**Background**

Histology laboratories fix, dehydrate, clear and wax-infiltrate tissue overnight. Small and medium laboratories want a benchtop carousel tissue processor that carries one basket of cassettes through the sequence unattended. We are a specialist maker. We sell through dealers, who also install and repair, so routine work must need only hand tools.

We have assembly, electrical test and a general machine shop. Regional suppliers cover sheet metal, castings, mouldings, pressings, rubber, finishing and electronics.

**Goals**

- Twelve stations of at least 1.6 L to the brim. Supply five reagent vessels and two wax baths, with provision for a third bath.
- One basket for 80 cassettes of 40 x 28 x 6 mm; payload 1 kg wet.
- Move to the next station within 40 s, plus draining time.
- Agitate by at least 10 mm every 3 s with the vessels covered.
- Draw at least 400 hPa below ambient over the basket.
- Bring wax from cold to 65 °C within 3 h.
- Collect and filter solvent vapour.
- If mains fails, leave the tissue in liquid. Allow raising and turning by hand.

**Constraints**

- 600 machines a year.
- Everything that swings stays within a 1,000 mm circle; height raised at most 900 mm; mass at most 70 kg.
- It must turn on the spot on the bench.
- Users see the stations from all round but are screened from them. A descending head may press on an obstacle with at most 150 N, then backs off.
- 100 to 240 V through an IEC 60320 C14 inlet; 450 W at 230 V with two baths.
- Exhaust to a 50 mm hose.
- 12 h a night, 250 nights a year, for ten years.
- Wetted parts bear formalin, ethanol, xylene and hot wax. Spills stay out of the electrics.
- IEC 61010-1.

# The design

**What an overnight run asks for**

A run is mostly agitation. At 15 mm/s a 12 mm bob takes 1.6 s up and down, so with one every 3 s the lift motor runs 3,000 h x 1.6/3 = 1,600 h a year. That rules out a short-lived brushed motor.

The head, carriage and shields weigh about 210 N and the wet basket adds 10 N. The worst tilting load is both shields parked on the basket's side: about 5 N m each, plus 2.7 N m from the basket, or 13 N m.

**Turn the head, not the liquids**

Either the vessels turn under a fixed lift, or the basket turns over fixed vessels. Turning the vessels means starting and stopping 12 x 1.6 = 19 L of solvent and wax, and taking mains to the baths through a rotating joint. So the deck stands still, and a central head lifts, turns and lowers.

The lids are 138 mm wide. A station radius of 280 mm gives a pitch of 2 x 280 x sin 15° = 145 mm, so 7 mm stays free between lids. At 260 mm the pitch is under 135 mm and the lids collide.

A 185 mm stroke brings the basket's foot 26 mm over the vessel rims.

**Lids that stay shut while the basket bobs**

Each lid slides 15 mm on its rod. The 12 mm bob stays inside that travel, so all standing vessels remain covered. Eleven lids are PTFE-coated stainless plates with moulded FKM rims. They seat by their own weight.

The basket's lid also holds vacuum, so it is an 11 mm aluminium disc with an FKM lip, a spring, and an O-ring on the rod. The pump's relief opens at 500 hPa, which presses the lid down with 0.05 x π x 66² = 684 N. The vessel's 1.21 mm floor then sees 0.75 x 0.05 x 60²/1.21² = 92 MPa, under the 190 MPa or so at which 5052-H32 yields. The vent valve is normally open, so a power cut releases the lid.

**A lift that cannot drop**

A belt or rack lift would fall without a brake. A Tr16x4 screw has a lead angle of about 5°, below its friction angle of about 6° at a coefficient of 0.1, and locks itself. If a well-greased nut creeps in test, the motor needs a brake. A 450 rpm gearmotor drives it through 16 and 32 teeth: 225 rpm x 4 mm = 15 mm/s. The motor's 0.7 N m becomes 1.4 N m at the screw. At 27% overall efficiency that lifts 2π x 1.4 x 0.27/0.004 = 590 N, against 220 N plus friction.

The shaft is hollow for the pump's leads, so the screw stands 75 mm beside it. The carriage runs on two 15.875 mm hardened rods in 44 mm bronze bushes. With a friction coefficient of 0.15, 2 x 0.15 x 75/44 = 0.51. That is below 1, so the screw's offset alone does not jam it. A bush in the top plate guides the shaft again, so the head's 13 N m does not fall on these short bushes alone. At its 20 mm seats, 13 N m gives about 20 MPa, and about 75 MPa at the keyseats' corners, against 304's yield of 205 MPa.

**What happens when a hand is under the head**

If the carriage were fixed to the nut, the motor could push down with its full force. Instead the carriage only rests on the nut, and two springs carry 97 N of the weight. An obstacle that takes the rest lets the nut leave, and a sensor stops the motor. Headed pins limit the gap to 4 mm. There the springs still carry 97 - 12 = 85 N, so the obstacle bears 220 - 85 = 135 N, less what friction in the guides holds. The sensor has a range of 1.5 mm and starts 0.3 mm from the flange, so it switches after about 1.2 mm. The motor must stop within the other 2.8 mm, or 0.19 s, because beyond them the pins pull the carriage down. The controller then runs the motor up for 2 s, which closes the gap and raises the head 2 x 15 - 4 = 26 mm. Nearer the top, as with a hand on a vessel's rim, the high sensor ends this run sooner.

Springs set to more than 97 N would cut this further. But with all lids seated and the guides dragging, only an estimated 110 to 130 N still bears on the descending nut, so 97 N is near the limit. Springs twice as stiff would lose 25 N over the 4 mm and leave the obstacle 220 - 72 = 148 N, only 2 N under what is allowed, which is less than springs vary. So these are long and soft: 51 mm when free, with 13.5 working coils of 1.1 mm wire, and 3.1 N/mm together. If they were 10% weaker, the obstacle would bear 144 N.

**Stopping within 3 mm of true**

The tightest gap is 3.1 mm, between the basket's hanger and the vessel's groove. A gearmotor straight on the shaft with 1° of backlash would wander 280 x tan 1° = 4.9 mm. A twelve-slot Geneva wheel locks the head between steps. Its 0.1 mm play at 60 mm is 0.5 mm at the basket. Locator and keys add about 0.5 mm each; the limiter's play is to be measured.

The 12 rpm motor makes one turn, and so one station, in 5 s. A ball-detent limiter slips at 6 N m, or 21 N at the basket. In mid-slot that needs 6 x 15.5/44.5 = 2.1 N m from a 3 N m motor. Accelerating the head takes about 1 N m. Wheel and driver are pre-hardened 42CrMo4, turned and then milled.

**Shields that travel with the head**

Two clear acrylic half-cylinders of 184° each turn by hand on double-row bearings and close the circle with 8° to spare. They rise with the head. Raised, their lower edges stand at the deck's level, within 5 mm. The inner sheet is shorter, so that it clears the exhaust hose by 10 mm.

Between disc and shields a ring 393 - 288 = 105 mm wide would stay open from above, and a hand could reach in. A clear collar closes it. Six screws hold it under the disc's edge, and it slopes down at 40° to pass between the lids and the shields' arms. In 3 mm acrylic it weighs about 0.29 m² x 3.6 kg/m² = 1.0 kg, or 10 N. It ends 6 mm from the inner shield and 15 mm from the outer one. A finger fits in there, but the basket's foot is 153 mm below the collar's edge. A standing lid presses only with its own 2 N, and the basket's lid with about 5 N and its spring, as long as they can rise. The collar leaves them 14 and 13 mm over their seats. Anything thicker on a vessel's rim lifts the lid against the collar, and then bears as much as any obstacle under the head.

**Wax baths**

A 150 W mat wraps each spun aluminium pot. Melting and heating 1.44 kg of wax takes about 450 kJ, or 50 minutes before losses. A 75 °C cut-out lies on the bare pot. A spun jacket keeps hands off the mat.

**Making 600 a year**

- Housings are laser-cut and bent DC01, powder coated, which needs no large tools. The keypad's deep hollow needs a formed skin, so the fascia is 3 mm ABS, thermoformed with 3° of draft. The collar is thermoformed too, in acrylic.
- The deck is 10 mm phenolic laminate, routed.
- Vessels, pots and jackets are spun.
- Repeated small pieces earn tools: 7,200 locators are moulded, and 6,600 lid plates are blanked.
- The carriage and top plate are milled, so that their bearing and rod seats share a set-up.

**Leads, air and bought units**

Six flexible leads reach the carriage in a rolling loop of 30 mm radius. A 2 A slip ring feeds the pump and valve, which draw 0.83 A together. Bath cords run outside, down through the deck's rim and along clips, clear of the shields. A blower draws vapour from slots under the deck's rim through two carbon cassettes to the 50 mm spigot.

Motors, screw jack, limiter, bearings, sensors, pump, supply, autotransformer and connectors are bought. A 19.2 V battery lowers the basket when mains fails.

**Assembly and repair**

The floor plate carries everything. Rods, jack and lift motor go on first, then the complete carriage, the top plate, electrics, panels, deck and drum. The head is built aside and screwed to its hub through slots that allow 3° each way, to set the basket over the stations. The shields slide on last, under one screw.

For repair, two screws free the fascia and open board and carriage. Two knobs open the filters. Hexagon keys, spanners and a screwdriver do the rest, so routine work needs only hand tools. The deck's screws lie under bedded locators, so taking the deck off is slow.

**Check against the brief**

- Stations: met. Twelve places; vessels hold 1.88 L and baths 1.83 L to the brim; three bath sockets.
- Basket: 80 cassettes fill 0.54 L of about 1.1 L; loose packing to be tested. Payload: met, 1 kg puts 5 x 54/39 = 7 MPa on the hanger, which yields at 205 MPa.
- Transfer: met, 12.3 + 5 + 12.3 = 30 s.
- Agitation: met, 12 mm in 1.6 s, with lids seated.
- Vacuum: the relief is at 500 hPa; sealing to be tested.
- Wax within 3 h, vapour capture: to be tested.
- Mains failure: the battery lowers the basket; to be tested. By hand, a crank lifts 2 mm a turn. It does not turn the head, which is pushed round over the limiter's detents.
- Swing: met, 882 mm over the grips. Height: met, 777 mm raised. Mass: met, 61 kg.
- Turning on the bench: met. Four rollers with radial axles bear about 150 N each with the vessels empty, or 360 N if full and rocking on two, and are rated for 50 kg.
- Screening and view: met from the sides with the shields closed, and from above by the collar. Missed with a shield open: no switch detects it, so switches must be added that stop raising, lowering and turning until both are closed, except for raising the head off an obstacle and for bringing the basket down on battery when mains fails. A catch must hold the shields closed, as the turning head could part them and so stop the run with the basket in the air. With the head lowered, closed shields also cover the upper keys of the keypad, so one must be turned aside to reach them, which will then pause the run. Still to be worked out are a set place where the shields close, as both turn freely on the head, the catch there, and the switches' leads through the slip ring, which has three of its six ways free.
- Obstacle: 135 N calculated, then the controller backs off by 26 mm, or to the top of the stroke; both to be tested. If a single shield arm takes all of it, it sees 135 x 363/85 = 580 MPa and may bend, so its bar must be ordered with a higher yield point. A lid that is pressed up against the collar may crack it; the collar's strength must be worked out, and its sheet thickened if it falls short.
- Supply: met, 100 to 240 V by selector and C14 inlet. Two mats take 300 W and the 24 V side about 110 W, so 410 W before the autotransformer's losses. The 450 W is thus not yet shown; if the measured draw exceeds it, one mat must pause while the lift runs. A third bath would exceed 450 W.
- Exhaust: met, 50 mm.
- Life: the lift motor's 20,000 h give 12.5 years; wear of the nut and slide bushes and flexing of the loop's leads over 36 million bobs, and pump and blower over up to 30,000 h, to be tested.
- Chemicals: wetted parts are anodised or PTFE-coated aluminium, stainless steel, nickel-plated brass and FKM; to be tested. The anodising is not in the model yet. Xylene attacks the acrylic shields and collar and the ABS fascia. This stays open: they need a resistant coat or sheet, or the buyer must be asked whether wiping splashes off will do.
- Spills: an upstand rises 20 mm over the deck round its opening; to be tested.
- IEC 61010-1: to be tested. Whether the index motor's sparks can light ethanol or xylene vapour must be worked out first; if they can, a brushless motor must replace it.

The model that follows does not yet have the shields' switches and catch. They protect hands, so the machine cannot be released without them.

design.py (build123d, millimetres) builds the pieces and their assembly, and ends with product, the parts list, where each made piece names the folder of its shop programs. Its other words: bodies: what moves as one, the first standing still; joins: how the copies of a body hold; joints: a tree, each at 0 in the pose drawn; after: joints that move first; holds_by: the pair that keeps a setting, or hand, or load; stops: copies that meet at the end of a range; couples: gears, screws, belts and cables; followers: pushed along until they touch; springs: their two ends; cables: drawn only; order: each copy with the way it comes from, and how far; show: about six seconds of the product at work; pushed: stays until it is moved on; in_place: wound, tied or threaded where it sits; yearly: how many are made in a year; spec: the ratings, loads, sizes and flows of such a product; drives: what moves each axis; tools: tool points with their payload; unit: two parts of one bought reducer or screw. Part 1 of 5:

FILE: design.py
import math
from functools import cache

from build123d import *


def polar(radius, angle, z=0):
    return Rot(0, 0, angle) * Pos(radius, 0, z)


def sin(angle):
    return math.sin(math.radians(angle))


def cos(angle):
    return math.cos(math.radians(angle))


def tan(angle):
    return math.tan(math.radians(angle))


# The way that a screw's head looks
UP, DOWN = Rot(0, 0, 0), Rot(180, 0, 0)
FRONT, REAR = Rot(0, 90, 0), Rot(0, -90, 0)  # +x is the keypad's side
LEFT, RIGHT = Rot(90, 0, 0), Rot(-90, 0, 0)  # -y is the filter box's side
SIDES = (-1, 1)
PITCH = {3: 0.5, 4: 0.7, 5: 0.8, 6: 1.0, 8: 1.25}
CLEAR = {3: 3.4, 4: 4.5, 5: 5.5, 6: 6.6}
CLINCH = {3: 4.2, 4: 5.4}  # holes for self-clinching nuts
THICK_WASHER = (6.4, 17, 3)  # DIN 7349
SHEET, BEND_R, THICK_SHEET, THIN_SHEET, HEAVY_SHEET = 1.9, 1.9, 2.66, 1.21, 3.42
BEND_OUT, LEAD_IN = SHEET + BEND_R, 0.4
EDGE_BREAK = 0.3  # on the cut edges of disc, ribs, panels and skirts, before they are coated
M3_BLIND, M4_BLIND, M5_BLIND, POST_THREAD, ROD_THREAD = (3, 8), (4, 10), (5, 12), (6, 14), (6, 16)  # size and depth

# Stations, numbered clockwise
STATIONS, STATION_R, STROKE, LID_TRAVEL, BOB = 12, 280, 185, 15, 12
STEP = 360 / STATIONS
STATION_ANGLE = {n: STEP / 2 - (n - 1) * STEP for n in range(1, STATIONS + 1)}
STATION = {n: polar(STATION_R, angle) for n, angle in STATION_ANGLE.items()}
BASKET_STATION, BATH_STATIONS, SOCKET_STATIONS = 10, (11, 12), (10, 11, 12)
HANDLE_TURN = {1: -45, 3: -110, 8: -45, 9: -45, 10: -45}  # the stations that hold a vessel
LID_STATIONS = [n for n in STATION if n != BASKET_STATION]
CORNERS = (45, 135, 225, 315)

# Base
HALF, BASE_Z, SEAM_Z, SEAM_X, PANEL_TOP, FLANGE = 268, 10, 76, 243, 259.5, 22
WALL_IN = HALF - SHEET
FLOOR_Z, FLOOR_T, FLOOR_HALF, FLOOR_R = BASE_Z + SHEET, 6.35, 263, 374
FLOOR = FLOOR_Z + FLOOR_T
ROLLER_R, ROLLER_D, ROLLER_W, ROLLER_WINDOW, ROLLER_PITCH = 305, 36, 14, (22, 44), 58
ROLLERS = [polar(ROLLER_R, a) for a in CORNERS]
ROLLER_SCREWS = [p * Pos(0, s * ROLLER_PITCH / 2, FLOOR + 2.5) for p in ROLLERS for s in SIDES]
FLANGE_LINE, FLANGE_SCREW_X = HALF - 14, (-170, -40, 170)
SKIRT_SCREWS = [Pos(x, s * FLANGE_LINE, BASE_Z) * DOWN for s in SIDES for x in FLANGE_SCREW_X]
PANEL_SCREWS = [Pos(x, s * FLANGE_LINE, SEAM_Z + SHEET) for s in SIDES for x in FLANGE_SCREW_X]
REAR_SCREWS = [Pos(-HALF, s * FLANGE_LINE, z) * REAR for s in SIDES for z in (30, 135, 240)]

# Rear panel
REAR_OUT, REAR_IN = -WALL_IN, -WALL_IN + SHEET
SERVICE_Y, SERVICE_Z, SERVICE_W, SERVICE_H, SERVICE_LAP = -113, 99, 186, 154, 8
SERVICE_SCREWS = [Pos(REAR_OUT - SHEET, SERVICE_Y + i * (SERVICE_W / 2 - SERVICE_LAP), SERVICE_Z + j * (SERVICE_H / 2 - SERVICE_LAP)) * REAR
                  for i in (-1, 0, 1) for j in (-1, 0, 1) if i or j]
INLET, INLET_W, INLET_H = Pos(REAR_OUT, 229, 66) * REAR, 26, 60  # IEC 60320 C14 module
SELECTOR, SELECTOR_D = Pos(REAR_OUT, 229, 155) * REAR, 16
BONDING_PIN = Pos(REAR_OUT, 236, 213) * REAR  # DIN 42801; it bears on a bare patch of the earthed panel
RECESS_Y, RECESS_Z, RECESS_ANGLE, RECESS_LAP = (52, 165), (75, 225), 22, 18
RECESS_SLOPE = (RECESS_Y[1] - RECESS_Y[0]) * cos(RECESS_ANGLE)
RECESS_APEX = (REAR_IN + RECESS_SLOPE * sin(RECESS_ANGLE), RECESS_Y[1] - RECESS_SLOPE * cos(RECESS_ANGLE))
SOCKETS = [Pos(*RECESS_APEX, z) * Rot(0, 0, RECESS_ANGLE) * Pos(-21, 0, 0) * RIGHT for z in (100, 150, 200)]  # Han 3A, baths 10 to 12
SOCKET_SCREWS = [p * Pos(0, s * 15, 3) for p in SOCKETS for s in SIDES]

# Fascia and keypad
FASCIA_R, FASCIA_T, FASCIA_CORNER, FASCIA_DRAFT = 378, 3, 10, 3
SCOOP_HALF, SCOOP_TOP, SCOOP_DEPTH, SCOOP_CORNER, SCOOP_BLEND = 222, 238, 196, 32, 6
KEYPAD_HALF, KEYPAD_DEPTH, KEYPAD_CORNER, KEYPAD_LEAN, KEYPAD_T = 168, 126, 14, 35, 0.8
KEYPAD = Plane((290, 0, 155), x_dir=(0, 1, 0), z_dir=(cos(KEYPAD_LEAN), 0, sin(KEYPAD_LEAN)))
KEY, KEY_PITCH, KEY_RIM, KEY_RISE = 16, 24, 1.5, 1.4
KEYS = [(x + k * KEY_PITCH, y) for x, y, row in ((-112, -40, (0, 1, 2, 3)), (42, -40, (0, 1, 3)), (24, -71, (0, 1, 2, 3)), (-36, -101, (0, 1, 2, 3))) for k in row]
DISPLAY_AT, DISPLAY_SIZE, WINDOW_CORNER = (-56, -71), (96, 24), 3.5
RIBBON_AT, RIBBON_SLOT = (0, -22), (24, 8)
# One screw on each side, under the deck's rim, frees the fascia, which then slides off its two pegs and opens board and carriage
BLOCK_T, BLOCK_W, BLOCK_L, FOOT_H, PEG_Z, PEG_SEAT, PEG_HOLE = 12, 20, 238, 15, 42, 4.1, 5
TONGUE_W, TONGUE_L, TONGUE_LEAD, TONGUE_INSERT = 16, 28, (3, 1.5), (5, 6)
TONGUE_Z = FLOOR + BLOCK_L - TONGUE_W / 2
FASCIA_FOOT = Pos(math.sqrt((FASCIA_R - FASCIA_T) ** 2 - BLOCK_W ** 2 / 4) - BLOCK_W / 2, 0, FLOOR)
FASCIA_PEGS = [Pos(SEAM_X, s * FLANGE_LINE, FLOOR + BLOCK_L / 2 - PEG_Z) * REAR for s in SIDES]
FASCIA_TONGUES = [Pos(SEAM_X - TONGUE_L / 2, s * WALL_IN, TONGUE_Z) * turn for s, turn in zip(SIDES, (LEFT, RIGHT))]
FASCIA_SCREWS = [p * Pos(0, 0, SHEET) for p in FASCIA_TONGUES]

# Fume path: slots on top of the filter box, under the deck's rim, two carbon filters, blower, hose, spigot
BOX_X, BOX_Z, BOX_W, BOX_H, BOX_DEPTH, BOX_RISE, BOX_DROP = 79, 138, 222, 140, 52, 46, 36
FILTER_BOX = Pos(BOX_X, -HALF, BOX_Z) * LEFT
VENT, VENT_PITCH, VENTS, VENT_UP = (24, 8), 14, 13, 0.7  # high on the upper slope
FILTER_W, FILTER_H, FILTER_T, FILTER_PLAY, HOLDER_DEPTH = 168, 106, 21, 0.5, 40
FINGER_W, FINGER_REACH, FINGER_FLOOR = 28, 101, 8  # notches at both ends, to pinch the cassettes
KNOBS = [Pos(s * 99, 34, BOX_DEPTH + SHEET) for s in SIDES]
RAIL_MID, RAIL_L, RAIL_LEGS, RAIL_OUT = 5.5, 129, (21, 46), 38
CHEEK_SCREW_Y, RAIL_SCREW_Y = (-52, -21, 32), (-32, 43)
CHEEK_SCREWS = [Pos(s * BOX_W / 2, y, RAIL_OUT) * Rot(0, s * 90, 0) for s in SIDES for y in CHEEK_SCREW_Y]
RAIL_SCREWS = [FILTER_BOX * Pos(s * (BOX_W / 2 - 14), y, -SHEET) * DOWN for s in SIDES for y in RAIL_SCREW_Y]
SPIGOT_X, SPIGOT_Z, SPIGOT_D, SPIGOT_L, SPIGOT_PLATE, SPIGOT_T, STUB_D, STUB_L = -94, 44, 50, 44, (92, 58), 2.5, 42, 20  # for a 50 mm hose
SPIGOT = Pos(SPIGOT_X, -HALF, SPIGOT_Z) * LEFT
SPIGOT_HOLES = [Pos(s * 38, 0, SPIGOT_T) for s in SIDES]
HOSE_RISE, HOSE_OUT, HOSE_BEND, HOSE_L, BLOWER_AT, BLOWER_EYE = 16, 48, 27, 125, (190, 38), 66
HOSE, HOSE_R, CLAMP_W = SPIGOT * Rot(0, 0, HOSE_RISE), STUB_D / 2 + 2.5, 9
HOSE_CLAMPS = [HOSE * Pos(0, 0, -13) * Rot(0, 0, 180), HOSE * Pos(HOSE_L - 7, 0, -HOSE_OUT) * FRONT * Rot(0, 0, 90)]
BLOWER = HOSE * Pos(*BLOWER_AT, 0) * Rot(0, 0, -HOSE_RISE)
BLOWER_SCREWS = [BLOWER * polar(41, a, SHEET) for a in CORNERS]

# Deck and drum
DECK_Z, DECK_T, DECK_R, DECK_BORE, DECK_EDGE, DRUM_SEAT = 270, 10, 380, 212.4, 1, 220.6
UPSTAND_R, UPSTAND_H = 106, 30  # inside the drum: it keeps spills out of the base
DRUM_R, DRUM_TOP, DRUM_SINK, RIM_R, RIM_Z, RIM_LIP = 110, 506, 3, 113, (500, 512), 104
LOCATOR_D, LOCATOR_SEAT, LOCATOR_EYE, LOCATOR_H, LOCATOR_SINK, LOCATOR_WALL = 25, 25.25, 26, 6, 4, 2
POST_D, POST_L = 19.05, DECK_Z - DECK_T - FLOOR
POSTS = [polar(STATION_R, a, FLOOR) for a in CORNERS]
POST_SCREWS = [polar(STATION_R, a, FLOOR_Z) * DOWN for a in CORNERS]
DECK_SCREWS = [polar(STATION_R, a, DECK_Z - LOCATOR_SINK) for a in CORNERS]
BATH_POST, BATH_POST_L, POST_RING, POST_RING_Z, POST_GROOVE_W = polar(130, 90, DECK_Z), 200, (16, 2.5), 182, 3
BATH_POST_SCREW = BATH_POST * Pos(0, 0, -DECK_T) * DOWN
DRUM_SCREWS = [polar(25, a, DRUM_TOP + SHEET) for a in (0, 120, 240)]

# Tower and carriage
ROD_D, ROD_Y, ROD_SPIGOT, ROD_SPIGOT_L, ROD_FOOT = 15.875, 78, 10, 5, 10.5  # the rods' feet are tightened where the lowered carriage puts them
TOP_T, TOP_R, TOP_FLAT, TOP_SINK = 15.88, 98, 48, 8
TOP_Z = DRUM_TOP - TOP_T
ROD_L = TOP_Z - FLOOR
RODS = [Pos(0, s * ROD_Y, 0) for s in SIDES]
ROD_ENDS = [p * Pos(0, 0, FLOOR_Z) * DOWN for p in RODS] + [p * Pos(0, 0, DRUM_TOP - TOP_SINK) for p in RODS]
CARRIAGE_Z, CARRIAGE_T, ARM_X_W, ARM_Y_W, CARRIAGE_FILLET = 96, 28, 56, 36, 10
CARRIAGE_TOP = CARRIAGE_Z + CARRIAGE_T
CARRIAGE = Pos(0, 0, CARRIAGE_Z)
SLIDE_D, SLIDE_L, SLIDE_FLANGE_D, SLIDE_FLANGE_T = 22, 44, 28, 4
COLLAR_D, COLLAR_T, BUFFER_T, OVERRUN = 32, 12, 6, 0.5
BUFFER_ENDS = [(CARRIAGE_Z - SLIDE_FLANGE_T - OVERRUN, DOWN), (CARRIAGE_Z - SLIDE_FLANGE_T + SLIDE_L + STROKE + OVERRUN, UP)]
BUFFERS = [p * Pos(0, 0, z) * way for z, way in BUFFER_ENDS for p in RODS]
COLLARS = [p * Pos(0, 0, BUFFER_T) for p in BUFFERS]
STOP_TUBE, STOP_TUBE_L = (19.05, 1), 150  # backs the upper collars against the top plate
COLLAR_SCREW = Pos(-ROD_D / 2 - 8, 0, COLLAR_T / 2) * REAR
BEARING_BORE, BEARING_D, BEARING_W, BEARING_LIP = 20, 42, 12, 36  # 6004
SHAFT_BEARINGS = [Pos(0, 0, CARRIAGE_TOP - k * BEARING_W) for k in (2, 1)]
RETAINER_R = 25.5
RETAINERS = [polar(RETAINER_R, a, CARRIAGE_T) for a in (90, 270)]
SHAFT_D, SHAFT_BORE, SHAFT_Z, SHAFT_TOP, SHAFT_THREAD_L, SPACER_D, LOCK_SPACER_T = 25, 12.7, 83, 530.5, (14, 7.5), 26, 5
KEY_W, KEY_H, KEY_SEAT, KEYWAY, KEYWAY_W = 6, 4, 2.5, 1.6, 6.02  # DIN 6885-3
HUB_KEY_L, LIMITER_KEY_L, KEY_Z = 12, 50, (517, 153)  # in one line, so that head, flag and limiter are clocked to each other
BUSH_D, BUSH_L, BUSH_FLANGE_D, BUSH_FLANGE_T, WIPER_D, WIPER_T = 30, 20, 36, 9.5, 33, 5
COLUMN, COLUMN_SIZE = Pos(35, 72, 0), (9.525, 19.05)
COLUMN_SCREWS = [COLUMN * Pos(0, 0, FLOOR_Z) * DOWN, COLUMN * Pos(0, 0, DRUM_TOP - TOP_SINK)]
SENSOR_L, SENSOR_W, SENSOR_HOLE, SENSOR_TAIL, SENSOR_LEAD = 23, 8, 15, 5, 4  # it switches as its flag's edge comes, and is set by turning it on its screw
SENSOR_SCREW, SENSOR_TAP = Pos(0, SENSOR_HOLE, SENSOR_TAIL), Pos(0, SENSOR_HOLE, 0)
LIFT_FLAG = Pos(ARM_Y_W / 2, 60, CARRIAGE_T / 2) * FRONT
LIFT_SENSORS = [Pos(COLUMN.position.X - COLUMN_SIZE[0] / 2, LIFT_FLAG.position.Y, CARRIAGE_Z + CARRIAGE_T / 2 + h) * REAR for h in (-SENSOR_LEAD, BOB + SENSOR_LEAD, STROKE + SENSOR_LEAD)]
LIFT_SENSOR_SCREWS = [p * SENSOR_TAP * Pos(0, 0, -COLUMN_SIZE[0]) * DOWN for p in LIFT_SENSORS]  # through the column, from the fascia's side
STEP_SENSOR = Pos(76, 0, CARRIAGE_T)
# The home and station sensors are screwed up through the carriage to their gap, and locked from below
VANE_R, HOME_R, FLAG_SENSOR_L, FLAG_GAP, BARREL_TAP = 34.5, 26.5, 45, 0.8, 10  # M5x0.5
FLAG_SENSORS = [polar(HOME_R, STEP / 2), polar(VANE_R, 180)]
SLIP_DROP, SLIP_PITCH = 18, 60
SLIP_SPACERS = [Pos(0, s * SLIP_PITCH / 2, 0) * DOWN for s in SIDES]

# Travelling loop: six high-flex leads, laced side by side, roll between a clamp on the carriage and one at the top of their guide
LOOP_LEADS, LOOP_D, LOOP_PITCH, LOOP_R, LOOP_Y, LOOP_BOTTOM = ("home", "step", "head", "index motor", "station", "nut"), 3, 3.5, 30, -50, FLOOR + 4
LOOP_X = [ARM_Y_W / 2 + SHEET + LOOP_D / 2 + k * 2 * LOOP_R for k in (0, 1)]  # the moving leg and the fixed one
LOOP_CLAMP_SIZE, LOOP_WINDOW, LOOP_CLAMP_PITCH, LOOP_SEAT, LOOP_CLAMP_DROP = (10, 36, 6), 22, 29, (16, 40), 34
LOOP_CLAMP_HOLES = [Pos(0, s * LOOP_CLAMP_PITCH / 2, LOOP_CLAMP_SIZE[2]) for s in SIDES]
GUIDE, GUIDE_H, GUIDE_W, GUIDE_WALL, GUIDE_FOOT, GUIDE_HEAD = Pos(LOOP_X[1] + LOOP_D / 2, LOOP_Y, FLOOR), 228, 32, 15, 34, 12
GUIDE_SCREWS = [Pos(x, 0, SHEET) for x in (13, 27)]
LOOP_CLAMPS = [Pos(ARM_Y_W / 2 + SHEET, LOOP_Y, CARRIAGE_Z - LOOP_CLAMP_DROP) * FRONT, GUIDE * Pos(0, 0, GUIDE_H - GUIDE_HEAD / 2) * REAR]
LEAD_PLATE_SCREWS, LEAD_WINDOW, LEAD_WINDOW_AT = [Pos(ARM_Y_W / 2 + SHEET, y, CARRIAGE_T / 2) * FRONT for y in (-46, -61)], (12, 16), (-53.5, -19)
LEAD_CLIPS = [Pos(52, ARM_X_W / 2, 6.5) * RIGHT * Rot(0, 0, 225), Pos(-58, -ARM_X_W / 2, CARRIAGE_T / 2) * LEFT]  # for the step and nut sensors' leads
LEAD_CLIP_R, LEAD_CLIP_W, LEAD_CLIP_SCREW = 2.6, 8, Pos(7, 0, 1.6)

# Lift drive: gearmotor, T5-410 belt, bevel-gear jack with a Tr16x4 screw
JACK_X, JACK_SIZE, DRIVE_Z, SCREW_D, LEAD, JOURNAL_D, SCREW_BUSH_D, NUT_D = -75, 56, FLOOR + 33, 16, 4, 10, 14, 26
JACK = Pos(JACK_X, 0, FLOOR)
JACK_HOLES = [Pos(i * 34, j * 18, 5) for i in SIDES for j in SIDES]
NUT_SEAT, COUNTERBORE, COUNTERSINK = NUT_D + 0.4, {5: 10, 6: 19}, 6.8
NUT_FLANGE_D, NUT_FLANGE_T, NUT_HOLES = 52, 10, [Pos(0, s * 20, 0) for s in SIDES]
GREASE_NIPPLE = polar(NUT_FLANGE_D / 2, 235, -NUT_FLANGE_T / 2) * FRONT  # a grease gun's hose reaches it through the service opening
NUT_PINS, NUT_PIN_D, NUT_PIN_STUB, NUT_PIN_HOLE, LOST_MOTION = [Pos(JACK_X, 0, 0) * p for p in NUT_HOLES], 6.35, 8, 7, 4
NUT_PIN_HEAD, NUT_PIN_HEX, NUT_PIN_SOCKET = (9.525, 6), 3.1, (3, 4.5)
NUT_SPRING_D, NUT_SPRING_WIRE, NUT_SPRING_FREE, NUT_SPRING_L, NUT_SPRING_SEAT = 10, 1.1, 51, 20, 10.5  # 13.5 working coils
NUT_SENSOR, NUT_SENSOR_L, NUT_SENSOR_GAP = Pos(JACK_X - 18.5, 0, 0), 38, 0.3
BELT_PITCH, BELT_W, BELT_T, MOTOR_TEETH, JACK_TEETH, BELT_CENTRES, BELT_Y = 5, 10, 1, 16, 32, 144.4, -34
CRANK_X, MOTOR_FACE, MOTOR_D, MOTOR_L, MOTOR_SHAFT, MOTOR_SPIGOT = JACK_X - BELT_CENTRES, -25, 45, 125, 8, 25
LIFT_MOTOR = Pos(CRANK_X, MOTOR_FACE, DRIVE_Z) * LEFT
BRACKET_W, BRACKET_FOOT, BRACKET_H = 80, 40, 58
MOTOR_HOLES = [polar(17.5, a, THICK_SHEET) for a in CORNERS]
BRACKET_SCREWS = [Pos(CRANK_X + s * 31, MOTOR_FACE + 22, FLOOR + THICK_SHEET) for s in SIDES]
PULLEYS = [Pos(x, BELT_Y, DRIVE_Z) * LEFT for x in (CRANK_X, JACK_X)]
PULLEY_HUB, PULLEY_L, PULLEY_SCREW_Z = 18, 20, 16
COUPLING, COUPLING_D, COUPLING_L = Pos(CRANK_X, -56, DRIVE_Z) * LEFT, 20, 28
COUPLING_SCREWS = [Pos(0, MOTOR_SHAFT / 2 + 6, COUPLING_L * k / 4) * RIGHT for k in (1, 3)]
CRANK_D, CRANK_HEX, CRANK_SOCKET, CRANK_FLAT, FLAT_DEPTH, CRANK_BUSH_D = 9.525, 4.1, (6, 10), (2, 12), 0.5, 12  # for the 4 mm hexagon crank
CRANK_ROD = COUPLING * Pos(0, 0, COUPLING_L / 2)
CRANK_END, CRANK_FOOT, CRANK_BRACKET_X, CRANK_BRACKET_H, CRANK_SPACER_L = 241, 21, (-35, 12), 45, 18
CRANK_L = CRANK_END + CRANK_ROD.position.Y
CRANK_BUSHES = [Pos(CRANK_X, y, DRIVE_Z) * LEFT for y in (-HALF, 1 - CRANK_END)]  # one guides the crank, one carries the rod
CRANK_BRACKET = Pos(CRANK_X, 1 - CRANK_END + SHEET, FLOOR)
CRANK_SENSOR = Pos(CRANK_X, -FLANGE_LINE, FLOOR + SHEET + CRANK_SPACER_L) * Rot(0, 0, 90)  # between the bushes, 1 under the crank's 8 mm shank
CRANK_SPACER = CRANK_SENSOR * Pos(0, SENSOR_HOLE, -CRANK_SPACER_L)
CRANK_SCREWS = [CRANK_SPACER * Pos(0, y, 0) for y in (-20, 13)]

# Index drive: twelve-slot Geneva, one turn of the driver a station
GENEVA_C, PIN_D, LOCK_R, LOCK_PLAY, PIN_PLAY, GENEVA_T, WHEEL_Z = 60, 5, 10, 0.1, 0.15, 8, CARRIAGE_TOP + 15
PIN_R = GENEVA_C * sin(STEP / 2)
WHEEL_R, SLOT_REACH = round(GENEVA_C * cos(STEP / 2)), PIN_R + 0.3
DRIVER, DRIVER_HUB_D, DRIVER_HUB_L, LOBE_T, LOBE_R = Pos(GENEVA_C, 0, CARRIAGE_TOP + 1), 18, 8.2, 4.8, 5.5
DRIVER_SCREW = Pos(0, -DRIVER_HUB_D / 2 + 0.5, DRIVER_HUB_L / 2) * LEFT
INDEX_MOTOR_D, INDEX_POCKET, INDEX_SHAFT, INDEX_WEB, INDEX_SPIGOT = 36, 37, 6, 6, 14
INDEX_SCREWS = [Pos(GENEVA_C, 0, CARRIAGE_T) * polar(13, a) for a in CORNERS]
FLAG_SPACER_T, FLAG_ROOT, FLAG_REACH, VANE_W = 9.2, 30.5, 37.5, 5
HOME_NOTCH, HOME_ANGLE = (22.5, 9), STEP / 2 + STEP * (STATIONS + 1 - BASKET_STATION)  # one gap between the vanes is deeper: station 1
FLAG_SPACERS = [Pos(0, 0, CARRIAGE_TOP + k * (FLAG_SPACER_T + SHEET)) for k in (0, 1)]
HOME_FLAG = Pos(0, 0, CARRIAGE_TOP + FLAG_SPACER_T)
LIMITER, LIMITER_D, LIMITER_L, LIMITER_PILOT = Pos(0, 0, WHEEL_Z + GENEVA_T), 53, 39, 34
LIMITER_NOSE = LIMITER.position.Z - FLAG_SPACERS[1].position.Z - FLAG_SPACER_T
LIMITER_HOLES = [polar(21.5, a) for a in range(0, 360, 60)]
SHAFT_SHOULDER = LIMITER.position.Z - LIMITER_NOSE + LIMITER_L

# Electrics on the floor plate
SUPPLY, SUPPLY_SIZE = Pos(10, 190, FLOOR), (159, 97, 30)
SUPPLY_HOLES = [Pos(s * (SUPPLY_SIZE[0] / 2 + 7), 0, 2) for s in SIDES]
RELAYS, RELAY_SIZE = [Pos(-148, y, FLOOR) for y in (15, 70, 125)], (58, 45, 26)
RELAY_HOLES = [Pos(s * 23.8, 0, 4) for s in SIDES]
MAINS_BLOCK, MAINS_HOLES = Pos(-140, 200, FLOOR), [Pos(0, s * 22, 4) for s in SIDES]
MAINS_BLOCK_SIZE, MAINS_POLES, WAY_PITCH = (45, 32, 20), {"PE": -15, "N": 0, "L": 15}, (7, 6)  # each pole has two rows of five ways
EARTH = Pos(-170, 232, FLOOR)
PANEL_TABS = {"Rear panel-1": Pos(REAR_IN, 195, 60) * FRONT * Rot(0, 0, 180), "Right skirt-1": Pos(-200, WALL_IN, 45) * LEFT, "Right panel-1": Pos(-200, WALL_IN, 110) * LEFT}
TAB_END = (20, 0, 2)
TRANSFORMER, TRANSFORMER_D, TRANSFORMER_H = Pos(110, -125, FLOOR), 115, 58
# The transformer's three mains leads are tied to the rear deck posts and cross between them under the deck, clear of belt and carriage
HARNESS_D, HARNESS_Z, HARNESS_LAY = 10, (120, 240), {"taps": (-2, 0), "output": (3, 0), "neutral": (1.4, 3.4)}
TIE_W, TIE_T, TIE_HEAD, TIE_SETBACK, TIE_REACH = 4.8, 1.3, (6, 7, 8), 25, (POST_D + HARNESS_D) / 2
TIED_POSTS = ((2, HARNESS_Z[1] - TIE_SETBACK), (3, HARNESS_Z[1] - TIE_SETBACK), (3, HARNESS_Z[0] + TIE_SETBACK))  # the post's number and the tie's height
HARNESS_TIES = [Pos(POSTS[k - 1].position.X + TIE_REACH, POSTS[k - 1].position.Y, z) for k, z in TIED_POSTS]
BATTERY, BATTERY_SIZE, STRAP_W, STRAP_FOOT = Pos(-150, -125, FLOOR) * Rot(0, 0, -90), (86, 97, 52), 30, 22  # behind the service cover
STRAP_LIP, BATTERY_POLES = (18, 14), [Pos(s * 22, BATTERY_SIZE[1] / 2 - 10, 0) for s in SIDES]
STRAP_HOLES = [Pos(s * (BATTERY_SIZE[0] / 2 + 15), 0, SHEET) for s in SIDES]
BOARD_SIZE, BOARD_T, BOARD_LIFT, BOARD_INSET = (110, 200), 1.6, 10, 5
BOARD = Pos(200, 25, FLOOR + BOARD_LIFT)
BOARD_HOLES = [Pos(i * (BOARD_SIZE[0] / 2 - BOARD_INSET), j * (BOARD_SIZE[1] / 2 - BOARD_INSET), 0) for i in SIDES for j in (-1, 0, 1)]
BOARD_SOCKETS = {**{name: (-41, y) for name, y in (("crank", -80), ("nut", -67), ("station", -54), ("blower", -41), ("index motor", -29), ("head", -15), ("step", 0), ("home", 13), ("low", 26),
                                                   ("bob", 39), ("high", 52), ("lift motor", 67))}, "lift control": (-27, 67),
                 **{f"heater {n}": (-34 + 11 * k, 91) for k, n in enumerate(SOCKET_STATIONS)}, **{f"probe {n}": (42, 29 + 11 * k) for k, n in enumerate(SOCKET_STATIONS)},
                 "battery": (-24, -91), "mains switch": (0, 91), "supply": (14, 91), "keypad": (42, -7), "display": (42, -41)}

# Top disc; in its own frame x runs out through the pump
HEAD, DISC_Z, DISC_R = Rot(0, 0, -120), 522, 288
DISC_TOP = DISC_Z + THICK_SHEET
DISC = HEAD * Pos(0, 0, DISC_TOP)
HUB_Z, HUB_D, HUB_SPIGOT, HUB_TOP = 515, 138, 54, 531
HUB_FOOT, HUB_BOSS_D, HUB_RECESS, HUB_NUT_Z, HUB_NUT = 510.5, 36, 39, 524.5, (32, 6)  # a KM4 lock nut clamps the hub on the shaft's shoulder
DISC_SCREWS, DISC_SLOT = [polar(60, a) for a in range(0, 360, 60)], 11.5  # the slots give 3 degrees each way, to set the basket over the stations
RIB_Y, RIB_L, RIB_H, RIB_FOOT, RIB_TAPER, RIB_DROP = 62, 490, 14, 19, 30, 4
RIBS = [Rot(0, 0, a) * Pos(0, RIB_Y, 0) for a in (0, 180)]
RIB_HOLES = [Pos(x, 11.5, SHEET) for x in (-190, -65, 65, 190)]
FOAM_T, FOAM_R, FOAM_Y, FOAM_NOTCH, FOAM_STEP = 12, 262, 82, (100, 208), (-75, 120)
PUMP_FACE, PUMP_HALF, PUMP_DROP, PUMP_TOP, PUMP_CHEEK, PUMP_LIP, PUMP_WINDOW = 256, 46, 53, 11, 76, 34, (122, 258)
PUMP_SLOTS, PUMP_SLOT, PUMP_SLOT_PITCH = 9, (5, 40), 8.3
PUMP_BOX_SCREWS = [Pos(x, s * (PUMP_HALF + 9), SHEET) for s in SIDES for x in (188, 210)]
PUMP_SCREWS = [Pos(x, s * PUMP_HALF, -40) * Rot(-s * 90, 0, 0) for s in SIDES for x in (200, 238)]
VALVE, VALVE_W, VALVE_H, VALVE_AXIS, VALVE_FOOT = Pos(130, 152, 0) * Rot(0, 0, 100), 30, 23, 13, 24
VALVE_SCREWS = [Pos(15, s * 8, SHEET) for s in SIDES]
JUNCTION = Pos(82, -28, 0)
TUBE_D, TUBE_R, TUBE_HOLE, TUBE_HOLE_D = 6, 271, polar(240, 225), 12
CLIPS = [polar(TUBE_R - 2.5, a) for a in (-11.5, 10.5, 22)]

# Lids
LID_Z, LID_D, LID_BORE, LID_H, LID_LIP, LID_PLATE_D = 430, 138, 116, 11, 5.8, 128
LID_BUSH_FLANGE, LID_BUSH_L, LID_BUSH_THREAD, LID_BUSH_BORE = (12.7, 2), 7, 8, 5.2  # M8x1
LID_ROD_D, LID_ROD_HEAD, LID_STUB_L = 5, (8, 2), 6
LID_ROD_L = DISC_Z - (LID_Z + LID_LIP - LID_BUSH_FLANGE[1])
SEATED = {n: LID_TRAVEL if n in HANDLE_TURN or n in BATH_STATIONS else 0 for n in STATION}
LIDS = [STATION[n] * Pos(0, 0, LID_Z + SEATED[n]) for n in LID_STATIONS]
LID_RODS = [STATION[n] * Pos(0, 0, DISC_Z) for n in LID_STATIONS]

# Basket and its holder
HOLDER = STATION[BASKET_STATION]
HOLDER_D, HOLDER_T, HOLDER_SEAL_T, HOLDER_ROD_D, HOLDER_STUB_L = 138, 11, 2, 7.938, 9
SEAL_FOOT, SEAL_LIP = 59, 1  # the rim meets a free lip, which gives 1 under the spring
HOLDER_Z = LID_Z + LID_TRAVEL + HOLDER_SEAL_T
SEAL_COLLAR, BASKET_PLAY = (52, 56), 0.3  # a collar of the seal stands just over the rim of the basket, so the sprung lid keeps a one-sided load upright
STEM_D, STEM_L, CLIP_GROOVE, CLIP_T = 15.875, 42, 6, 0.7
STEM_BORE, STEM_SPIGOT_L, GLAND_D, GLAND_Z, ROD_SEAL = 8.6, 6, 11, 2.6, (7.65, 1.78)  # the lid rocks half a degree on its O-ring and finds the rim
ROD_LEAD_ANGLE, ROD_LEAD_L, ROD_LEAD_ROUND = 15, 1.4, 2  # ISO 3601-2: the greased O-ring goes on over the rod's upper shoulder, and crosses the groove when the clip is out
ROD_LEAD_R = HOLDER_ROD_D / 2 - ROD_LEAD_L * tan(ROD_LEAD_ANGLE)
SPRING_D, SPRING_WIRE, SPRING_FREE, SPRING_L = 11, 0.8, 44, DISC_Z - (HOLDER_Z + HOLDER_T + STEM_L)
ELBOW = Pos(-40, 0, HOLDER_T)
BASKET_D, BASKET_H, BASKET_T, BASKET_Z = 108, 140, 0.91, 286
BASKET_SLOTS, BASKET_SLOT_STEP, BASKET_SLOT, BASKET_ROWS = 28, 11, (5, 50), (33, 87)
BASKET_FLOOR_Z, BASKET_HOLE, BASKET_HOLE_PITCH = 2, 7, 11
HOOK_Z, HOOK_SLOT, HOOK_ENTRY, HOOK_TURN, HOOK_END = 133, 3.9, 14, 26, 4
HOOK_SEAT = 2  # the basket must be lifted so far before it turns
HANGER_Z, HANGER_L, HANGER_W, HANGER_TIP, HANGER_EYE = BASKET_Z + HOOK_Z, 112, 26, 7, 6

# Vessels, carriers and wax baths
VESSEL_R, VESSEL_RIM_R, VESSEL_TOP = 61, 66, 175
VESSEL_BEADS, BEAD_W, BEAD_DEPTH = (107, 138), 6, 1.2
BAND_R, BAND_W, BAND_Z = VESSEL_R + 0.5, 10, 145
GROOVE_DEPTH, GROOVE_RAMP, SPRING_BAND_T, SPRING_BAND_GAP = 0.6, 1.5, 2.28, 6  # the upper band is open at the back, and springs into a groove of the vessel
SPRING_BAND_R = BAND_R + THIN_SHEET - SPRING_BAND_T
CARRIER_STRAP_Z, CARRIER_STRAP_W, SPINE_W, SPINE_T, STAY_W, STAY_ANGLES = 2.75, 44, 18, 1.52, 8, (120, 240)
EYE_CONE, EYE_SLOPE = 3.8, 30  # leads the locator in from 5 aside
VESSEL_Z = CARRIER_STRAP_Z + HEAVY_SHEET
SPINE_X = BAND_R + THIN_SHEET
HANDLE_Z, HANDLE_OUT, HANDLE_W, HANDLE_LEG, HANDLE_GRIP, INSERT_D, INSERT_L = (8, 148), 42, 14, 16, 13, 5, 8
HANDLE_HOLES = [Pos(0, 0, z) * REAR for z in (HANDLE_Z[0] + HANDLE_LEG / 2, HANDLE_Z[1] - HANDLE_LEG / 2)]
CARRIERS = [STATION[n] * Pos(0, 0, DECK_Z) * Rot(0, 0, turn) for n, turn in HANDLE_TURN.items()]
BATHS = [STATION[n] * Pos(0, 0, DECK_Z) for n in BATH_STATIONS]
JACKET_R, JACKET_H, JACKET_LIP, JACKET_CORNER, BATH_HANDLE_TURN, BATH_HANDLE_Z = 66, 160, 1.15, 1.8, 15, 6
JACKET_MOUTH = JACKET_R - JACKET_LIP - THIN_SHEET * cos(45)  # the lip leans in, so its edge is a cone that leads the pot in and seats the seal; the mat passes with 2 to spare
# Three screws through the base draw the pot down by 0.85 until its bushes bottom, and its shoulder squeezes a seal on the jacket's lip by a fifth
POT_SEAL_T, POT_SEAL_FITTED, POT_SEAL_Z, POT_SEAL_R = 3, 2.4, (156, 165.2), 65.7
POT_Z, POT_CORNER, POT_BEND, POT_RIM_R = 12, 8, 3, 64.65
POT_STEP = JACKET_H - (JACKET_R - JACKET_LIP - VESSEL_R) + POT_SEAL_FITTED / cos(45)
BATH_FOOT, BATH_BASE_T, BATH_BASE_H, BATH_BASE_SEAT, SOCKET_MOUTH, POT_BUSH_D = 1, 2.4, 8, 3.6, 36, 8
JACKET_Z = BATH_FOOT + BATH_BASE_T
DRAINS, DRAIN_D, DRAIN_NOTCH = [polar(55, a) for a in (90, 210, 330)], 2.5, 8  # the floor stands clear of spills on a notched foot, and drains
POT_SCREWS = [polar(47, a, BATH_BASE_SEAT) * DOWN for a in (0, 120, 240)]
POT_BUSH_L = POT_Z - BATH_BASE_SEAT - BATH_BASE_T
GROMMET_D, GROMMET_L, GROMMET_TURN, GROMMET_Z = 10, 24, 45, 14
GROMMET, POT_RIVET = polar(JACKET_R, GROMMET_TURN, GROMMET_Z) * FRONT, polar(POT_RIM_R, GROMMET_TURN, 169.5) * FRONT
HEATER_Z, HEATER_T, HEATER_GAP = (28, 130), 1, 40  # probe and cut-out lie on the bare pot in the mat's gap
PROBE_Z, PROBE_W, PROBE_T = (66, 80), 7, 1.5
CUTOUT, CUTOUT_D, CUTOUT_HOLE, CUTOUT_EAR, GAP_PAD_T, GAP_PAD_FITTED = Pos(-JACKET_R, 0, 100) * REAR, 16, 17, 0.8, 1.5, 1
CUTOUT_H, BUTTON_D, BUTTON_H = 13, 4, 6
CUTOUT_SCREWS, CUTOUT_CAP = [CUTOUT * Pos(s * 13.5, 0, CUTOUT_EAR) for s in SIDES], JACKET_R - VESSEL_R - GAP_PAD_FITTED
# Mains and probe each have their own terminal block and their own bushed hole, on opposite sides of the box
BLOCK_ANGLES, BATH_BLOCK_SIZE, POLE_PITCH, LEAD_HOLE_D = [180 + s * 12 for s in SIDES], (16, 20, 13), 13, 12
BATH_BLOCKS, LEAD_HOLES = [[polar(JACKET_R, a, z) * FRONT for a in BLOCK_ANGLES] for z in (58, 16.5)]
BATH_BLOCK_SCREWS = [p * Pos(0, 0, 4) for p in BATH_BLOCKS]
BATH_BOX, BATH_BOX_Z, BATH_BOX_WALL = (103.5, 64, 140), 5, 2.5
BOX_GASKET_W, BOX_GASKET_T, BOX_GASKET_FITTED = 4, 2, 1.4
BOX_SPACERS, BOX_SPACER_L = [Pos(-JACKET_R, 0, z) * REAR for z in (36, 135)], BATH_BOX[0] - BATH_BOX_WALL - JACKET_R
BATH_BOX_SCREWS, RESET_HOLE = [p * Pos(0, 0, BATH_BOX[0] - JACKET_R) for p in BOX_SPACERS], Pos(-BATH_BOX[0], 0, CUTOUT.position.Z) * REAR
RESET_D, RESET_WALL, RESET_L = 5, 1.8, BATH_BOX[0] - JACKET_R - CUTOUT_H - 0.5  # a tube runs from the hole over the button, so a pin can reach nothing else
LAMP, LAMP_D, LAMP_L = Pos(-BATH_BOX[0], 0, 63) * REAR, 6, 16
INSIDE_JACKET = Pos(0, 0, -THIN_SHEET - 0.08) * DOWN
JACKET_SCREWS = [p * INSIDE_JACKET for p in BOX_SPACERS]
JACKET_NUT_HOLES = [p * Pos(0, 0, -CUTOUT_EAR) for p in CUTOUT_SCREWS] + BATH_BLOCKS
BATH_TABS = [polar(JACKET_R, 160, 125) * FRONT, Pos(-2, 42, POT_Z) * DOWN]  # on jacket and pot
# Each cord goes down through a keyhole in the deck's rim and along clips on the right panel, clear of the shields
CORD_D, CORD_DROP, CORD_SEAT, CORD_THROAT, CORD_STAND = 6, 49, 8, 5.5, 7
CORD_WAYS = {n: STATION[n] * polar(JACKET_R + CORD_DROP, GROMMET_TURN) for n in SOCKET_STATIONS}
CORD_NOTCHES = [polar(p.position.length, math.degrees(math.atan2(p.position.Y, p.position.X))) for p in CORD_WAYS.values()]
CORD_CLIPS = [Pos(x, HALF, plug.position.Z) * RIGHT for plug, last in zip(SOCKETS[1:], (-90, 90)) for x in (-235, last)]

# Shields
POST_FLANGE_D, POST_FLANGE_T, POST_NECK_D, POST_WINDOW_D = 54, 4, 24, 8
POST_SCREWS_ON_HUB = [polar(23, a, POST_FLANGE_T) for a in (60, 180, 300)]
SHIELD_HUB_D, SHIELD_HUB_T, SHIELD_HUB_Z, HUB_BEARING_W = 78, 18, (549, 571), 16  # 3004, double row
DRAG_D, DRAG_BORE, DRAG_T, DRAG_FITTED, HUB_MOUTH = 37, 28, 3, 2.2, 29  # a felt ring under each hub keeps the shield where it is put
ARM_D, ARM_ROOT, ARM_KNEE, ARM_BEND, ARM_ANGLES, ARM_SCREW_R = 9.525, 27, 272, 20, (-90, 0, 90), 33  # cold-drawn bar
ARM_PAD, ARM_PAD_SAG = (4.3, 12, 1.5), 0.05  # a washer between each tip and the curved sheet
SHIELD_T, SHIELD_SPAN, SHIELD_EDGE, SHIELD_HOLE = 3, 184, 9, 5
SHIELD_H = (398, 430)  # the inner sheet ends 10 over the exhaust hose
SHIELD_R, SHIELD_TOP, SHIELD_ANGLE, ARM_SLOPE = (393, 402), (480, 520), (-47, 72), (42, 33)  # inner, outer
GRIP_L, GRIP_W, GRIP_T, GRIP_CORNER, GRIP_DROP, GRIP_ANGLE = 300, 36, 5, 20, 80, -88.5
# A clear collar under the disc's edge closes the ring inside the shields; it passes between the lids and the inner arms
GUARD_R, GUARD_SLOPE, GUARD_SLOT = (275, 290, 385), 40, 13
GUARD_NUTS = [polar(281, a) for a in range(0, 360, 60)]  # on top of the disc, in its frame
GUARD_SCREWS = [p * Pos(0, 0, -THICK_SHEET - SHIELD_T) * DOWN for p in GUARD_NUTS]
SHIELD_HUBS = [Pos(0, 0, z) * Rot(0, 0, a) for z, a in zip(SHIELD_HUB_Z, SHIELD_ANGLE)]
SHIELDS = [Pos(0, 0, z - h) * Rot(0, 0, a) for z, h, a in zip(SHIELD_TOP, SHIELD_H, SHIELD_ANGLE)]
SHIELD_SCREWS = [p * polar(r + SHIELD_T, a, h - SHIELD_EDGE) * FRONT for p, r, h in zip(SHIELDS, SHIELD_R, SHIELD_H) for a in ARM_ANGLES]
ARM_SCREWS = [polar(ARM_SCREW_R, a, SHIELD_HUB_T / 2 + ARM_D / 2 + 4) for a in ARM_ANGLES]
HUB_RETAINER = polar(RETAINER_R, 180, SHIELD_HUB_T)
HUB_BEARING = Pos(0, 0, SHIELD_HUB_T - HUB_BEARING_W)


# ---- Features

STANDING = (Align.CENTER, Align.CENTER, Align.MIN)
ORIGIN = (Location(),)


def within(frames, places):
    """Each place in each frame."""
    return [f * p for f in (frames if isinstance(frames, list) else [frames]) for p in (places if isinstance(places, list) else [places])]


def boss(d, z0, z1, at=ORIGIN, mode=Mode.ADD):
    with Locations(*[p * Pos(0, 0, z0) for p in at]):
        Cylinder(d / 2, z1 - z0, align=STANDING, mode=mode)


def bore(d, z0, z1, at=ORIGIN):
    boss(d, z0, z1, at, Mode.SUBTRACT)


def block(x, y, z, at=ORIGIN, mode=Mode.ADD):
    """A box over three ranges; a single number is a width about the middle."""
    x, y, z = [(-v / 2, v / 2) if isinstance(v, (int, float)) else sorted(v) for v in (x, y, z)]
    with Locations(*[p * Pos(x[0], y[0], z[0]) for p in at]):
        Box(x[1] - x[0], y[1] - y[0], z[1] - z[0], align=Align.MIN, mode=mode)


def pocket(x, y, z, at=ORIGIN):
    block(x, y, z, at, Mode.SUBTRACT)


def outline(points):
    """A face through (x, y); a third number chamfers that corner, or rounds it if it is negative."""
    with BuildSketch() as sketch:
        Polygon(*[p[:2] for p in points], align=None)
        for x, y, size in [p for p in points if len(p) > 2]:
            corner = sketch.vertices().sort_by_distance((x, y, 0))[0]
            chamfer(corner, size) if size > 0 else fillet(corner, -size)
    return sketch.sketch


def turned(points, at=Location(), mode=Mode.ADD):
    """Revolves an outline of (radius, z) about the z axis of a place."""
    revolve(at * (Plane.XZ * outline(points)), Axis.Z.located(at), mode=mode)


def prism(face, z0, z1, at=ORIGIN, mode=Mode.ADD):
    for place in at:
        extrude(place * Pos(0, 0, z0) * face, z1 - z0, dir=Plane(place).z_dir, mode=mode)


def shell_sector(r, t, z0, z1, middle, span):
    """Part of a tube's wall, from its inner radius."""
    revolve(Rot(0, 0, middle - span / 2) * (Plane.XZ * outline([(r, z0), (r + t, z0), (r + t, z1), (r, z1)])), Axis.Z, span)


def rounded(width, height, radius):
    with BuildSketch() as sketch:
        RectangleRounded(width, height, radius)
    return sketch.sketch


def slot(length, width):
    with BuildSketch() as sketch:
        SlotOverall(length, width)
    return sketch.sketch


def hexagon(across):
    with BuildSketch() as sketch:
        RegularPolygon(across / 2, 6, major_radius=False)
    return sketch.sketch


def wall_section(points, t, radius=BEND_R):
    """Section of sheet along a line of points, the metal on its left; radius is inside the bends."""
    line = [Vector(p) for p in points]
    lefts = [(b - a).normalized().rotate(Axis.Z, 90) for a, b in zip(line, line[1:])]
    near, far = [], []
    for k, p in enumerate(line):
        before, after = lefts[max(k - 1, 0)], lefts[min(k, len(lefts) - 1)]
        q, turn = p + (before + after) * (t / (1 + before.dot(after))), before.cross(after).Z
        near.append((p.X, p.Y, -radius - t * (turn > 0)) if abs(turn) > 1e-6 else (p.X, p.Y))
        far.append((q.X, q.Y, -radius - t * (turn < 0)) if abs(turn) > 1e-6 else (q.X, q.Y))
    return outline(near + far[::-1])


ALONG_X, ALONG_Y = [Plane.YZ.location], [Plane.ZX.location]  # sections in (y, z) and in (z, x)


def blind(d, depth, at):
    """A drilled hole with the drill's point."""
    for place in at:
        turned([(0, 0.5), (0, -depth - d / 2 / tan(59)), (d / 2, -depth), (d / 2, 0.5)], place, Mode.SUBTRACT)


def tapped(d, depth, at):
    """A blind thread over its tap hole, which is three pitches deeper."""
    blind(round(d - PITCH[d], 1), depth + 3 * PITCH[d], at)
    bore(d, -depth, 0.5, at)


def lead_in(d, at):
    for place in at:
        turned([(0, 0), (0, -LEAD_IN), (d / 2, -LEAD_IN), (d / 2 + LEAD_IN, 0)], place, Mode.SUBTRACT)


def sunk(places, depth):
    return within(list(places), Pos(0, 0, -depth))

# ---- Base

def make_floor_plate():
    with BuildPart() as part:
        boss(2 * FLOOR_R, FLOOR_Z, FLOOR)
        block((-FLOOR_HALF, FLOOR_R), 2 * FLOOR_HALF, (FLOOR_Z, FLOOR), mode=Mode.INTERSECT)
        prism(rounded(*ROLLER_WINDOW, 3), 0, FLOOR, ROLLERS, Mode.SUBTRACT)
        prism(slot(50, 8), 0, FLOOR, [Pos(310, y, 0) for y in range(-80, 81, 20)], Mode.SUBTRACT)  # air for the electrics
        for d, places in ((CLEAR[6], POSTS + [TRANSFORMER]), (ROD_FOOT, RODS), (CLEAR[5], [COLUMN]), *FLOOR_THREADS.items()):
            bore(d, 0, FLOOR, [Pos(p.position.X, p.position.Y, 0) for p in places])
    return part.part


FLOOR_THREADS = {3: within(BOARD, BOARD_HOLES) + [CRANK_SPACER],
                 4: SKIRT_SCREWS + within(SUPPLY, SUPPLY_HOLES) + within(RELAYS, RELAY_HOLES) + within(MAINS_BLOCK, MAINS_HOLES) + within(BATTERY, STRAP_HOLES) + CRANK_SCREWS + [EARTH]
                 + within(GUIDE, GUIDE_SCREWS),
                 5: ROLLER_SCREWS + within(JACK, JACK_HOLES) + BRACKET_SCREWS}


def skirt(side):
    inner, relief = HALF - FLANGE, BEND_OUT + 0.5
    channel = [(side * y, z) for y, z in ((inner, BASE_Z), (HALF, BASE_Z), (HALF, SEAM_Z), (inner, SEAM_Z))]
    corner = [(x, side * y) for x, y in ((-inner, HALF), (-HALF, HALF), (-HALF, inner))]
    with BuildPart() as part:
        prism(wall_section(channel[::side], SHEET), relief - HALF, SEAM_X - 0.5, ALONG_X)
        prism(wall_section(corner[::side], SHEET), BASE_Z + relief, SEAM_Z - relief)
        block((-HALF, REAR_OUT), (side * inner, side * (HALF - relief)), (BASE_Z, SEAM_Z - 0.5))  # the seam runs on across the corner strip
        bore(CLEAR[4], -SHEET, 0, SKIRT_SCREWS + REAR_SCREWS)
        bore(CLINCH[4], -2 * SHEET, 0, PANEL_SCREWS)
        pocket((REAR_IN, REAR_IN + 4), 2 * (HALF - BEND_OUT - 2), (SEAM_Z - SHEET, SEAM_Z))  # the rear panel's nuts pass here
    return part.part


def make_left_skirt():
    with BuildPart() as part:
        add(skirt(-1))
        bore(STUB_D + 1.5, -SHEET, 0, [SPIGOT])
        bore(CLINCH[4], -SHEET - SPIGOT_T, 0, within(SPIGOT, SPIGOT_HOLES))
        bore(CRANK_BUSH_D, -SHEET, 0, CRANK_BUSHES[:1])
    return part.part


def make_right_skirt():
    with BuildPart() as part:
        add(skirt(1))
    return part.part


def side_panel(side):
    inner, relief, notch = HALF - FLANGE, BEND_OUT + 2, TONGUE_Z - TONGUE_W / 2 - 2
    plan = [(x, side * y) for x, y in ((SEAM_X, inner), (SEAM_X, HALF), (-HALF, HALF), (-HALF, inner))]
    foot = [(side * y, z) for y, z in ((inner, SEAM_Z), (HALF, SEAM_Z), (HALF, SEAM_Z + FLANGE))]
    with BuildPart() as part:
        prism(wall_section(plan[::side], SHEET), SEAM_Z + relief, PANEL_TOP)
        prism(wall_section(foot[::side], SHEET), -HALF + relief + 2, SEAM_X - relief, ALONG_X)
        block((-HALF, REAR_OUT), (side * inner, side * (HALF - relief)), (SEAM_Z, SEAM_Z + FLANGE))  # the corner strip runs down to the seam
        pocket((SEAM_X - BEND_OUT, SEAM_X), 2 * HALF, (notch, PANEL_TOP))  # the fascia's tongue passes over the front flange
        block((SEAM_X - FLANGE, SEAM_X - 0.5), (side * WALL_IN, side * HALF), (notch + SHEET, PANEL_TOP))
        bore(CLEAR[4], -SHEET, 0, PANEL_SCREWS + REAR_SCREWS + FASCIA_SCREWS)
        bore(PEG_HOLE, 0, SHEET, FASCIA_PEGS)
    return part.part


def make_left_panel():
    with BuildPart() as part:
        add(side_panel(-1))
        bore(BLOWER_EYE, -SHEET, 0, [BLOWER])
        bore(CLEAR[4], -2 * SHEET, 0, BLOWER_SCREWS + RAIL_SCREWS)
    return part.part


def make_right_panel():
    with BuildPart() as part:
        add(side_panel(1))
        bore(CLEAR[4], -SHEET, 0, CORD_CLIPS)  # tooling holes, which the cord clips cover
    return part.part


def make_rear_panel():
    opening = Pos(REAR_OUT, sum(RECESS_Y) / 2, sum(RECESS_Z) / 2) * REAR
    with BuildPart() as part:
        block((REAR_OUT, REAR_IN), 2 * FLOOR_HALF, (BASE_Z, PANEL_TOP))
        prism(rounded(SERVICE_H - 4 * SERVICE_LAP, SERVICE_W - 4 * SERVICE_LAP, 5), -SHEET, 0, [Pos(REAR_OUT, SERVICE_Y, SERVICE_Z) * REAR], Mode.SUBTRACT)
        pocket(RECESS_Z[1] - RECESS_Z[0], RECESS_Y[1] - RECESS_Y[0], (-SHEET, 0), [opening])
        pocket(INLET_H, INLET_W, (-SHEET, 0), [INLET])
        bore(SELECTOR_D, -SHEET, 0, [SELECTOR])
        bore(CLEAR[6], -SHEET, 0, [BONDING_PIN])
        bore(CLINCH[4], -2 * SHEET, 0, REAR_SCREWS + SERVICE_SCREWS)
    return part.part


def make_service_cover():
    with BuildPart() as part:
        prism(rounded(SERVICE_H, SERVICE_W, 5), 0, SHEET, [Pos(REAR_OUT, SERVICE_Y, SERVICE_Z) * REAR])
        bore(CLEAR[4], -SHEET, 0, SERVICE_SCREWS)
    return part.part


def make_socket_recess():
    plan = [(REAR_IN, RECESS_Y[1] + RECESS_LAP), (REAR_IN, RECESS_Y[1]), RECESS_APEX, (REAR_IN, RECESS_Y[0]), (REAR_IN, RECESS_Y[0] - RECESS_LAP)]
    with BuildPart() as part:
        prism(wall_section(plan, SHEET), *RECESS_Z)
        bore(21, -SHEET, 0, SOCKETS)
        bore(CLINCH[3], -3 - SHEET, 0, SOCKET_SCREWS)
    return part.part


def make_recess_gusset():
    x, y = RECESS_APEX
    with BuildPart() as part:
        prism(outline([(REAR_IN, RECESS_Y[0] - 3), (x + 4, y - 3, -3), (REAR_IN + 4, RECESS_Y[1] + 3, -1), (REAR_IN, RECESS_Y[1] + 3)]), 0, SHEET)
    return part.part


def d_points(half, depth, corner):
    """Round a D that hangs from the origin: a straight top, two corners and half an ellipse."""
    top = [((half - corner) * k / 5, 0) for k in range(5)]
    bend = [(half - corner + corner * sin(a), corner * (cos(a) - 1)) for a in range(0, 90, 30)]
    bowl = [(half * cos(a), -corner - (depth - corner) * sin(a)) for a in range(0, 91, 10)]
    right = top + bend + bowl
    return right + [(-x, y) for x, y in right[-2:0:-1]]


def scoop(wall):
    """The hollow for the keypad, grown by wall: ruled from the keypad's plane out through the fascia's arc."""
    floor = [KEYPAD.from_local_coords(p) for p in d_points(KEYPAD_HALF, KEYPAD_DEPTH, KEYPAD_CORNER)]
    rim = [Vector(math.sqrt(FASCIA_R ** 2 - y ** 2), y, SCOOP_TOP + z) for y, z in d_points(SCOOP_HALF, SCOOP_DEPTH, SCOOP_CORNER)]
    steps = [0]
    for a, b in zip(rim, rim[1:] + rim[:1]):
        steps.append(steps[-1] + (b - a).length)
    inner, outer = [], []
    for k, (p, q) in enumerate(zip(floor, rim)):
        m, n = [(ring[(k + 1) % len(ring)] - ring[k - 1]).cross(q - p).normalized() for ring in (floor, rim)]
        inner.append(p - (KEYPAD.z_dir + m) * (wall / (1 + KEYPAD.z_dir.dot(m))))
        outer.append(q + (q - p).normalized() * 14 - n * wall)
    beyond = [Vector(FASCIA_R + 40, p.Y, p.Z) for p in outer]
    return Solid.make_loft([Wire([Edge.make_spline(ring, periodic=True, parameters=steps)]) for ring in (inner, outer, beyond)], ruled=True)


@cache
def fascia_body(wall, over=0):
    """The solid behind the fascia's face, wall further in; over lengthens it past the trimmed edges."""
    back, reach = SEAM_X - over, 60
    with BuildPart() as part:
        with BuildSketch(Plane.XY.offset(BASE_Z - over)) as plan:
            Circle(FASCIA_R - wall)
            y0, y1 = HALF - wall + over * tan(FASCIA_DRAFT), HALF - wall - reach * tan(FASCIA_DRAFT)
            Polygon((back, -y0), (SEAM_X + reach, -y1), (2 * FASCIA_R, 0), (SEAM_X + reach, y1), (back, y0), align=None, mode=Mode.INTERSECT)
            fillet(plan.vertices().group_by(Axis.X)[1], FASCIA_CORNER - wall)
        extrude(amount=PANEL_TOP - BASE_Z + 2 * over)
        add(scoop(wall), mode=Mode.SUBTRACT)
        flank = part.faces().filter_by(GeomType.BSPLINE)
        floor = [e for e in flank.edges() if abs(KEYPAD.to_local_coords(e @ 0.3).Z + wall) < 0.01]
        fillet([e for e in flank.edges() if abs(math.hypot((e @ 0.3).X, (e @ 0.3).Y) - FASCIA_R + wall) < 0.01], SCOOP_BLEND - wall)
        fillet([e for e in part.edges() if any(e.is_same(f) for f in floor)], SCOOP_BLEND - FASCIA_T + wall)
    return part.part


def make_fascia():
    bodies = [fascia_body(0), fascia_body(FASCIA_T)]
    trims = [[b.faces().sort_by(Axis.Z)[0], b.faces().sort_by(Axis.Z)[-1], b.faces().sort_by(Axis.X)[0]] for b in bodies]
    skins = [f for b, ends in zip(bodies, trims) for f in b.faces() if f not in ends]
    edges = [f for outside, inside in zip(*trims) for f in (outside - inside).faces()]
    with BuildPart() as part:
        add(Solid(Shell(skins + edges)))
        prism(rounded(*DISPLAY_SIZE, WINDOW_CORNER), -2 * FASCIA_T, 1, [KEYPAD.location * Pos(DISPLAY_AT)], Mode.SUBTRACT)
        prism(rounded(*RIBBON_SLOT, WINDOW_CORNER), -2 * FASCIA_T, 1, [KEYPAD.location * Pos(RIBBON_AT)], Mode.SUBTRACT)
    return part.part


FASCIA_BLOCKS = [Pos(SEAM_X, 0, FLOOR + BLOCK_L / 2) * Rot(a, 0, 0) * Pos(0, HALF - FASCIA_T, 0) for a in (180, 0)]
BLOCK_HOLES = [Pos(0, FLANGE_LINE - HALF + FASCIA_T, s * PEG_Z) * REAR for s in SIDES]
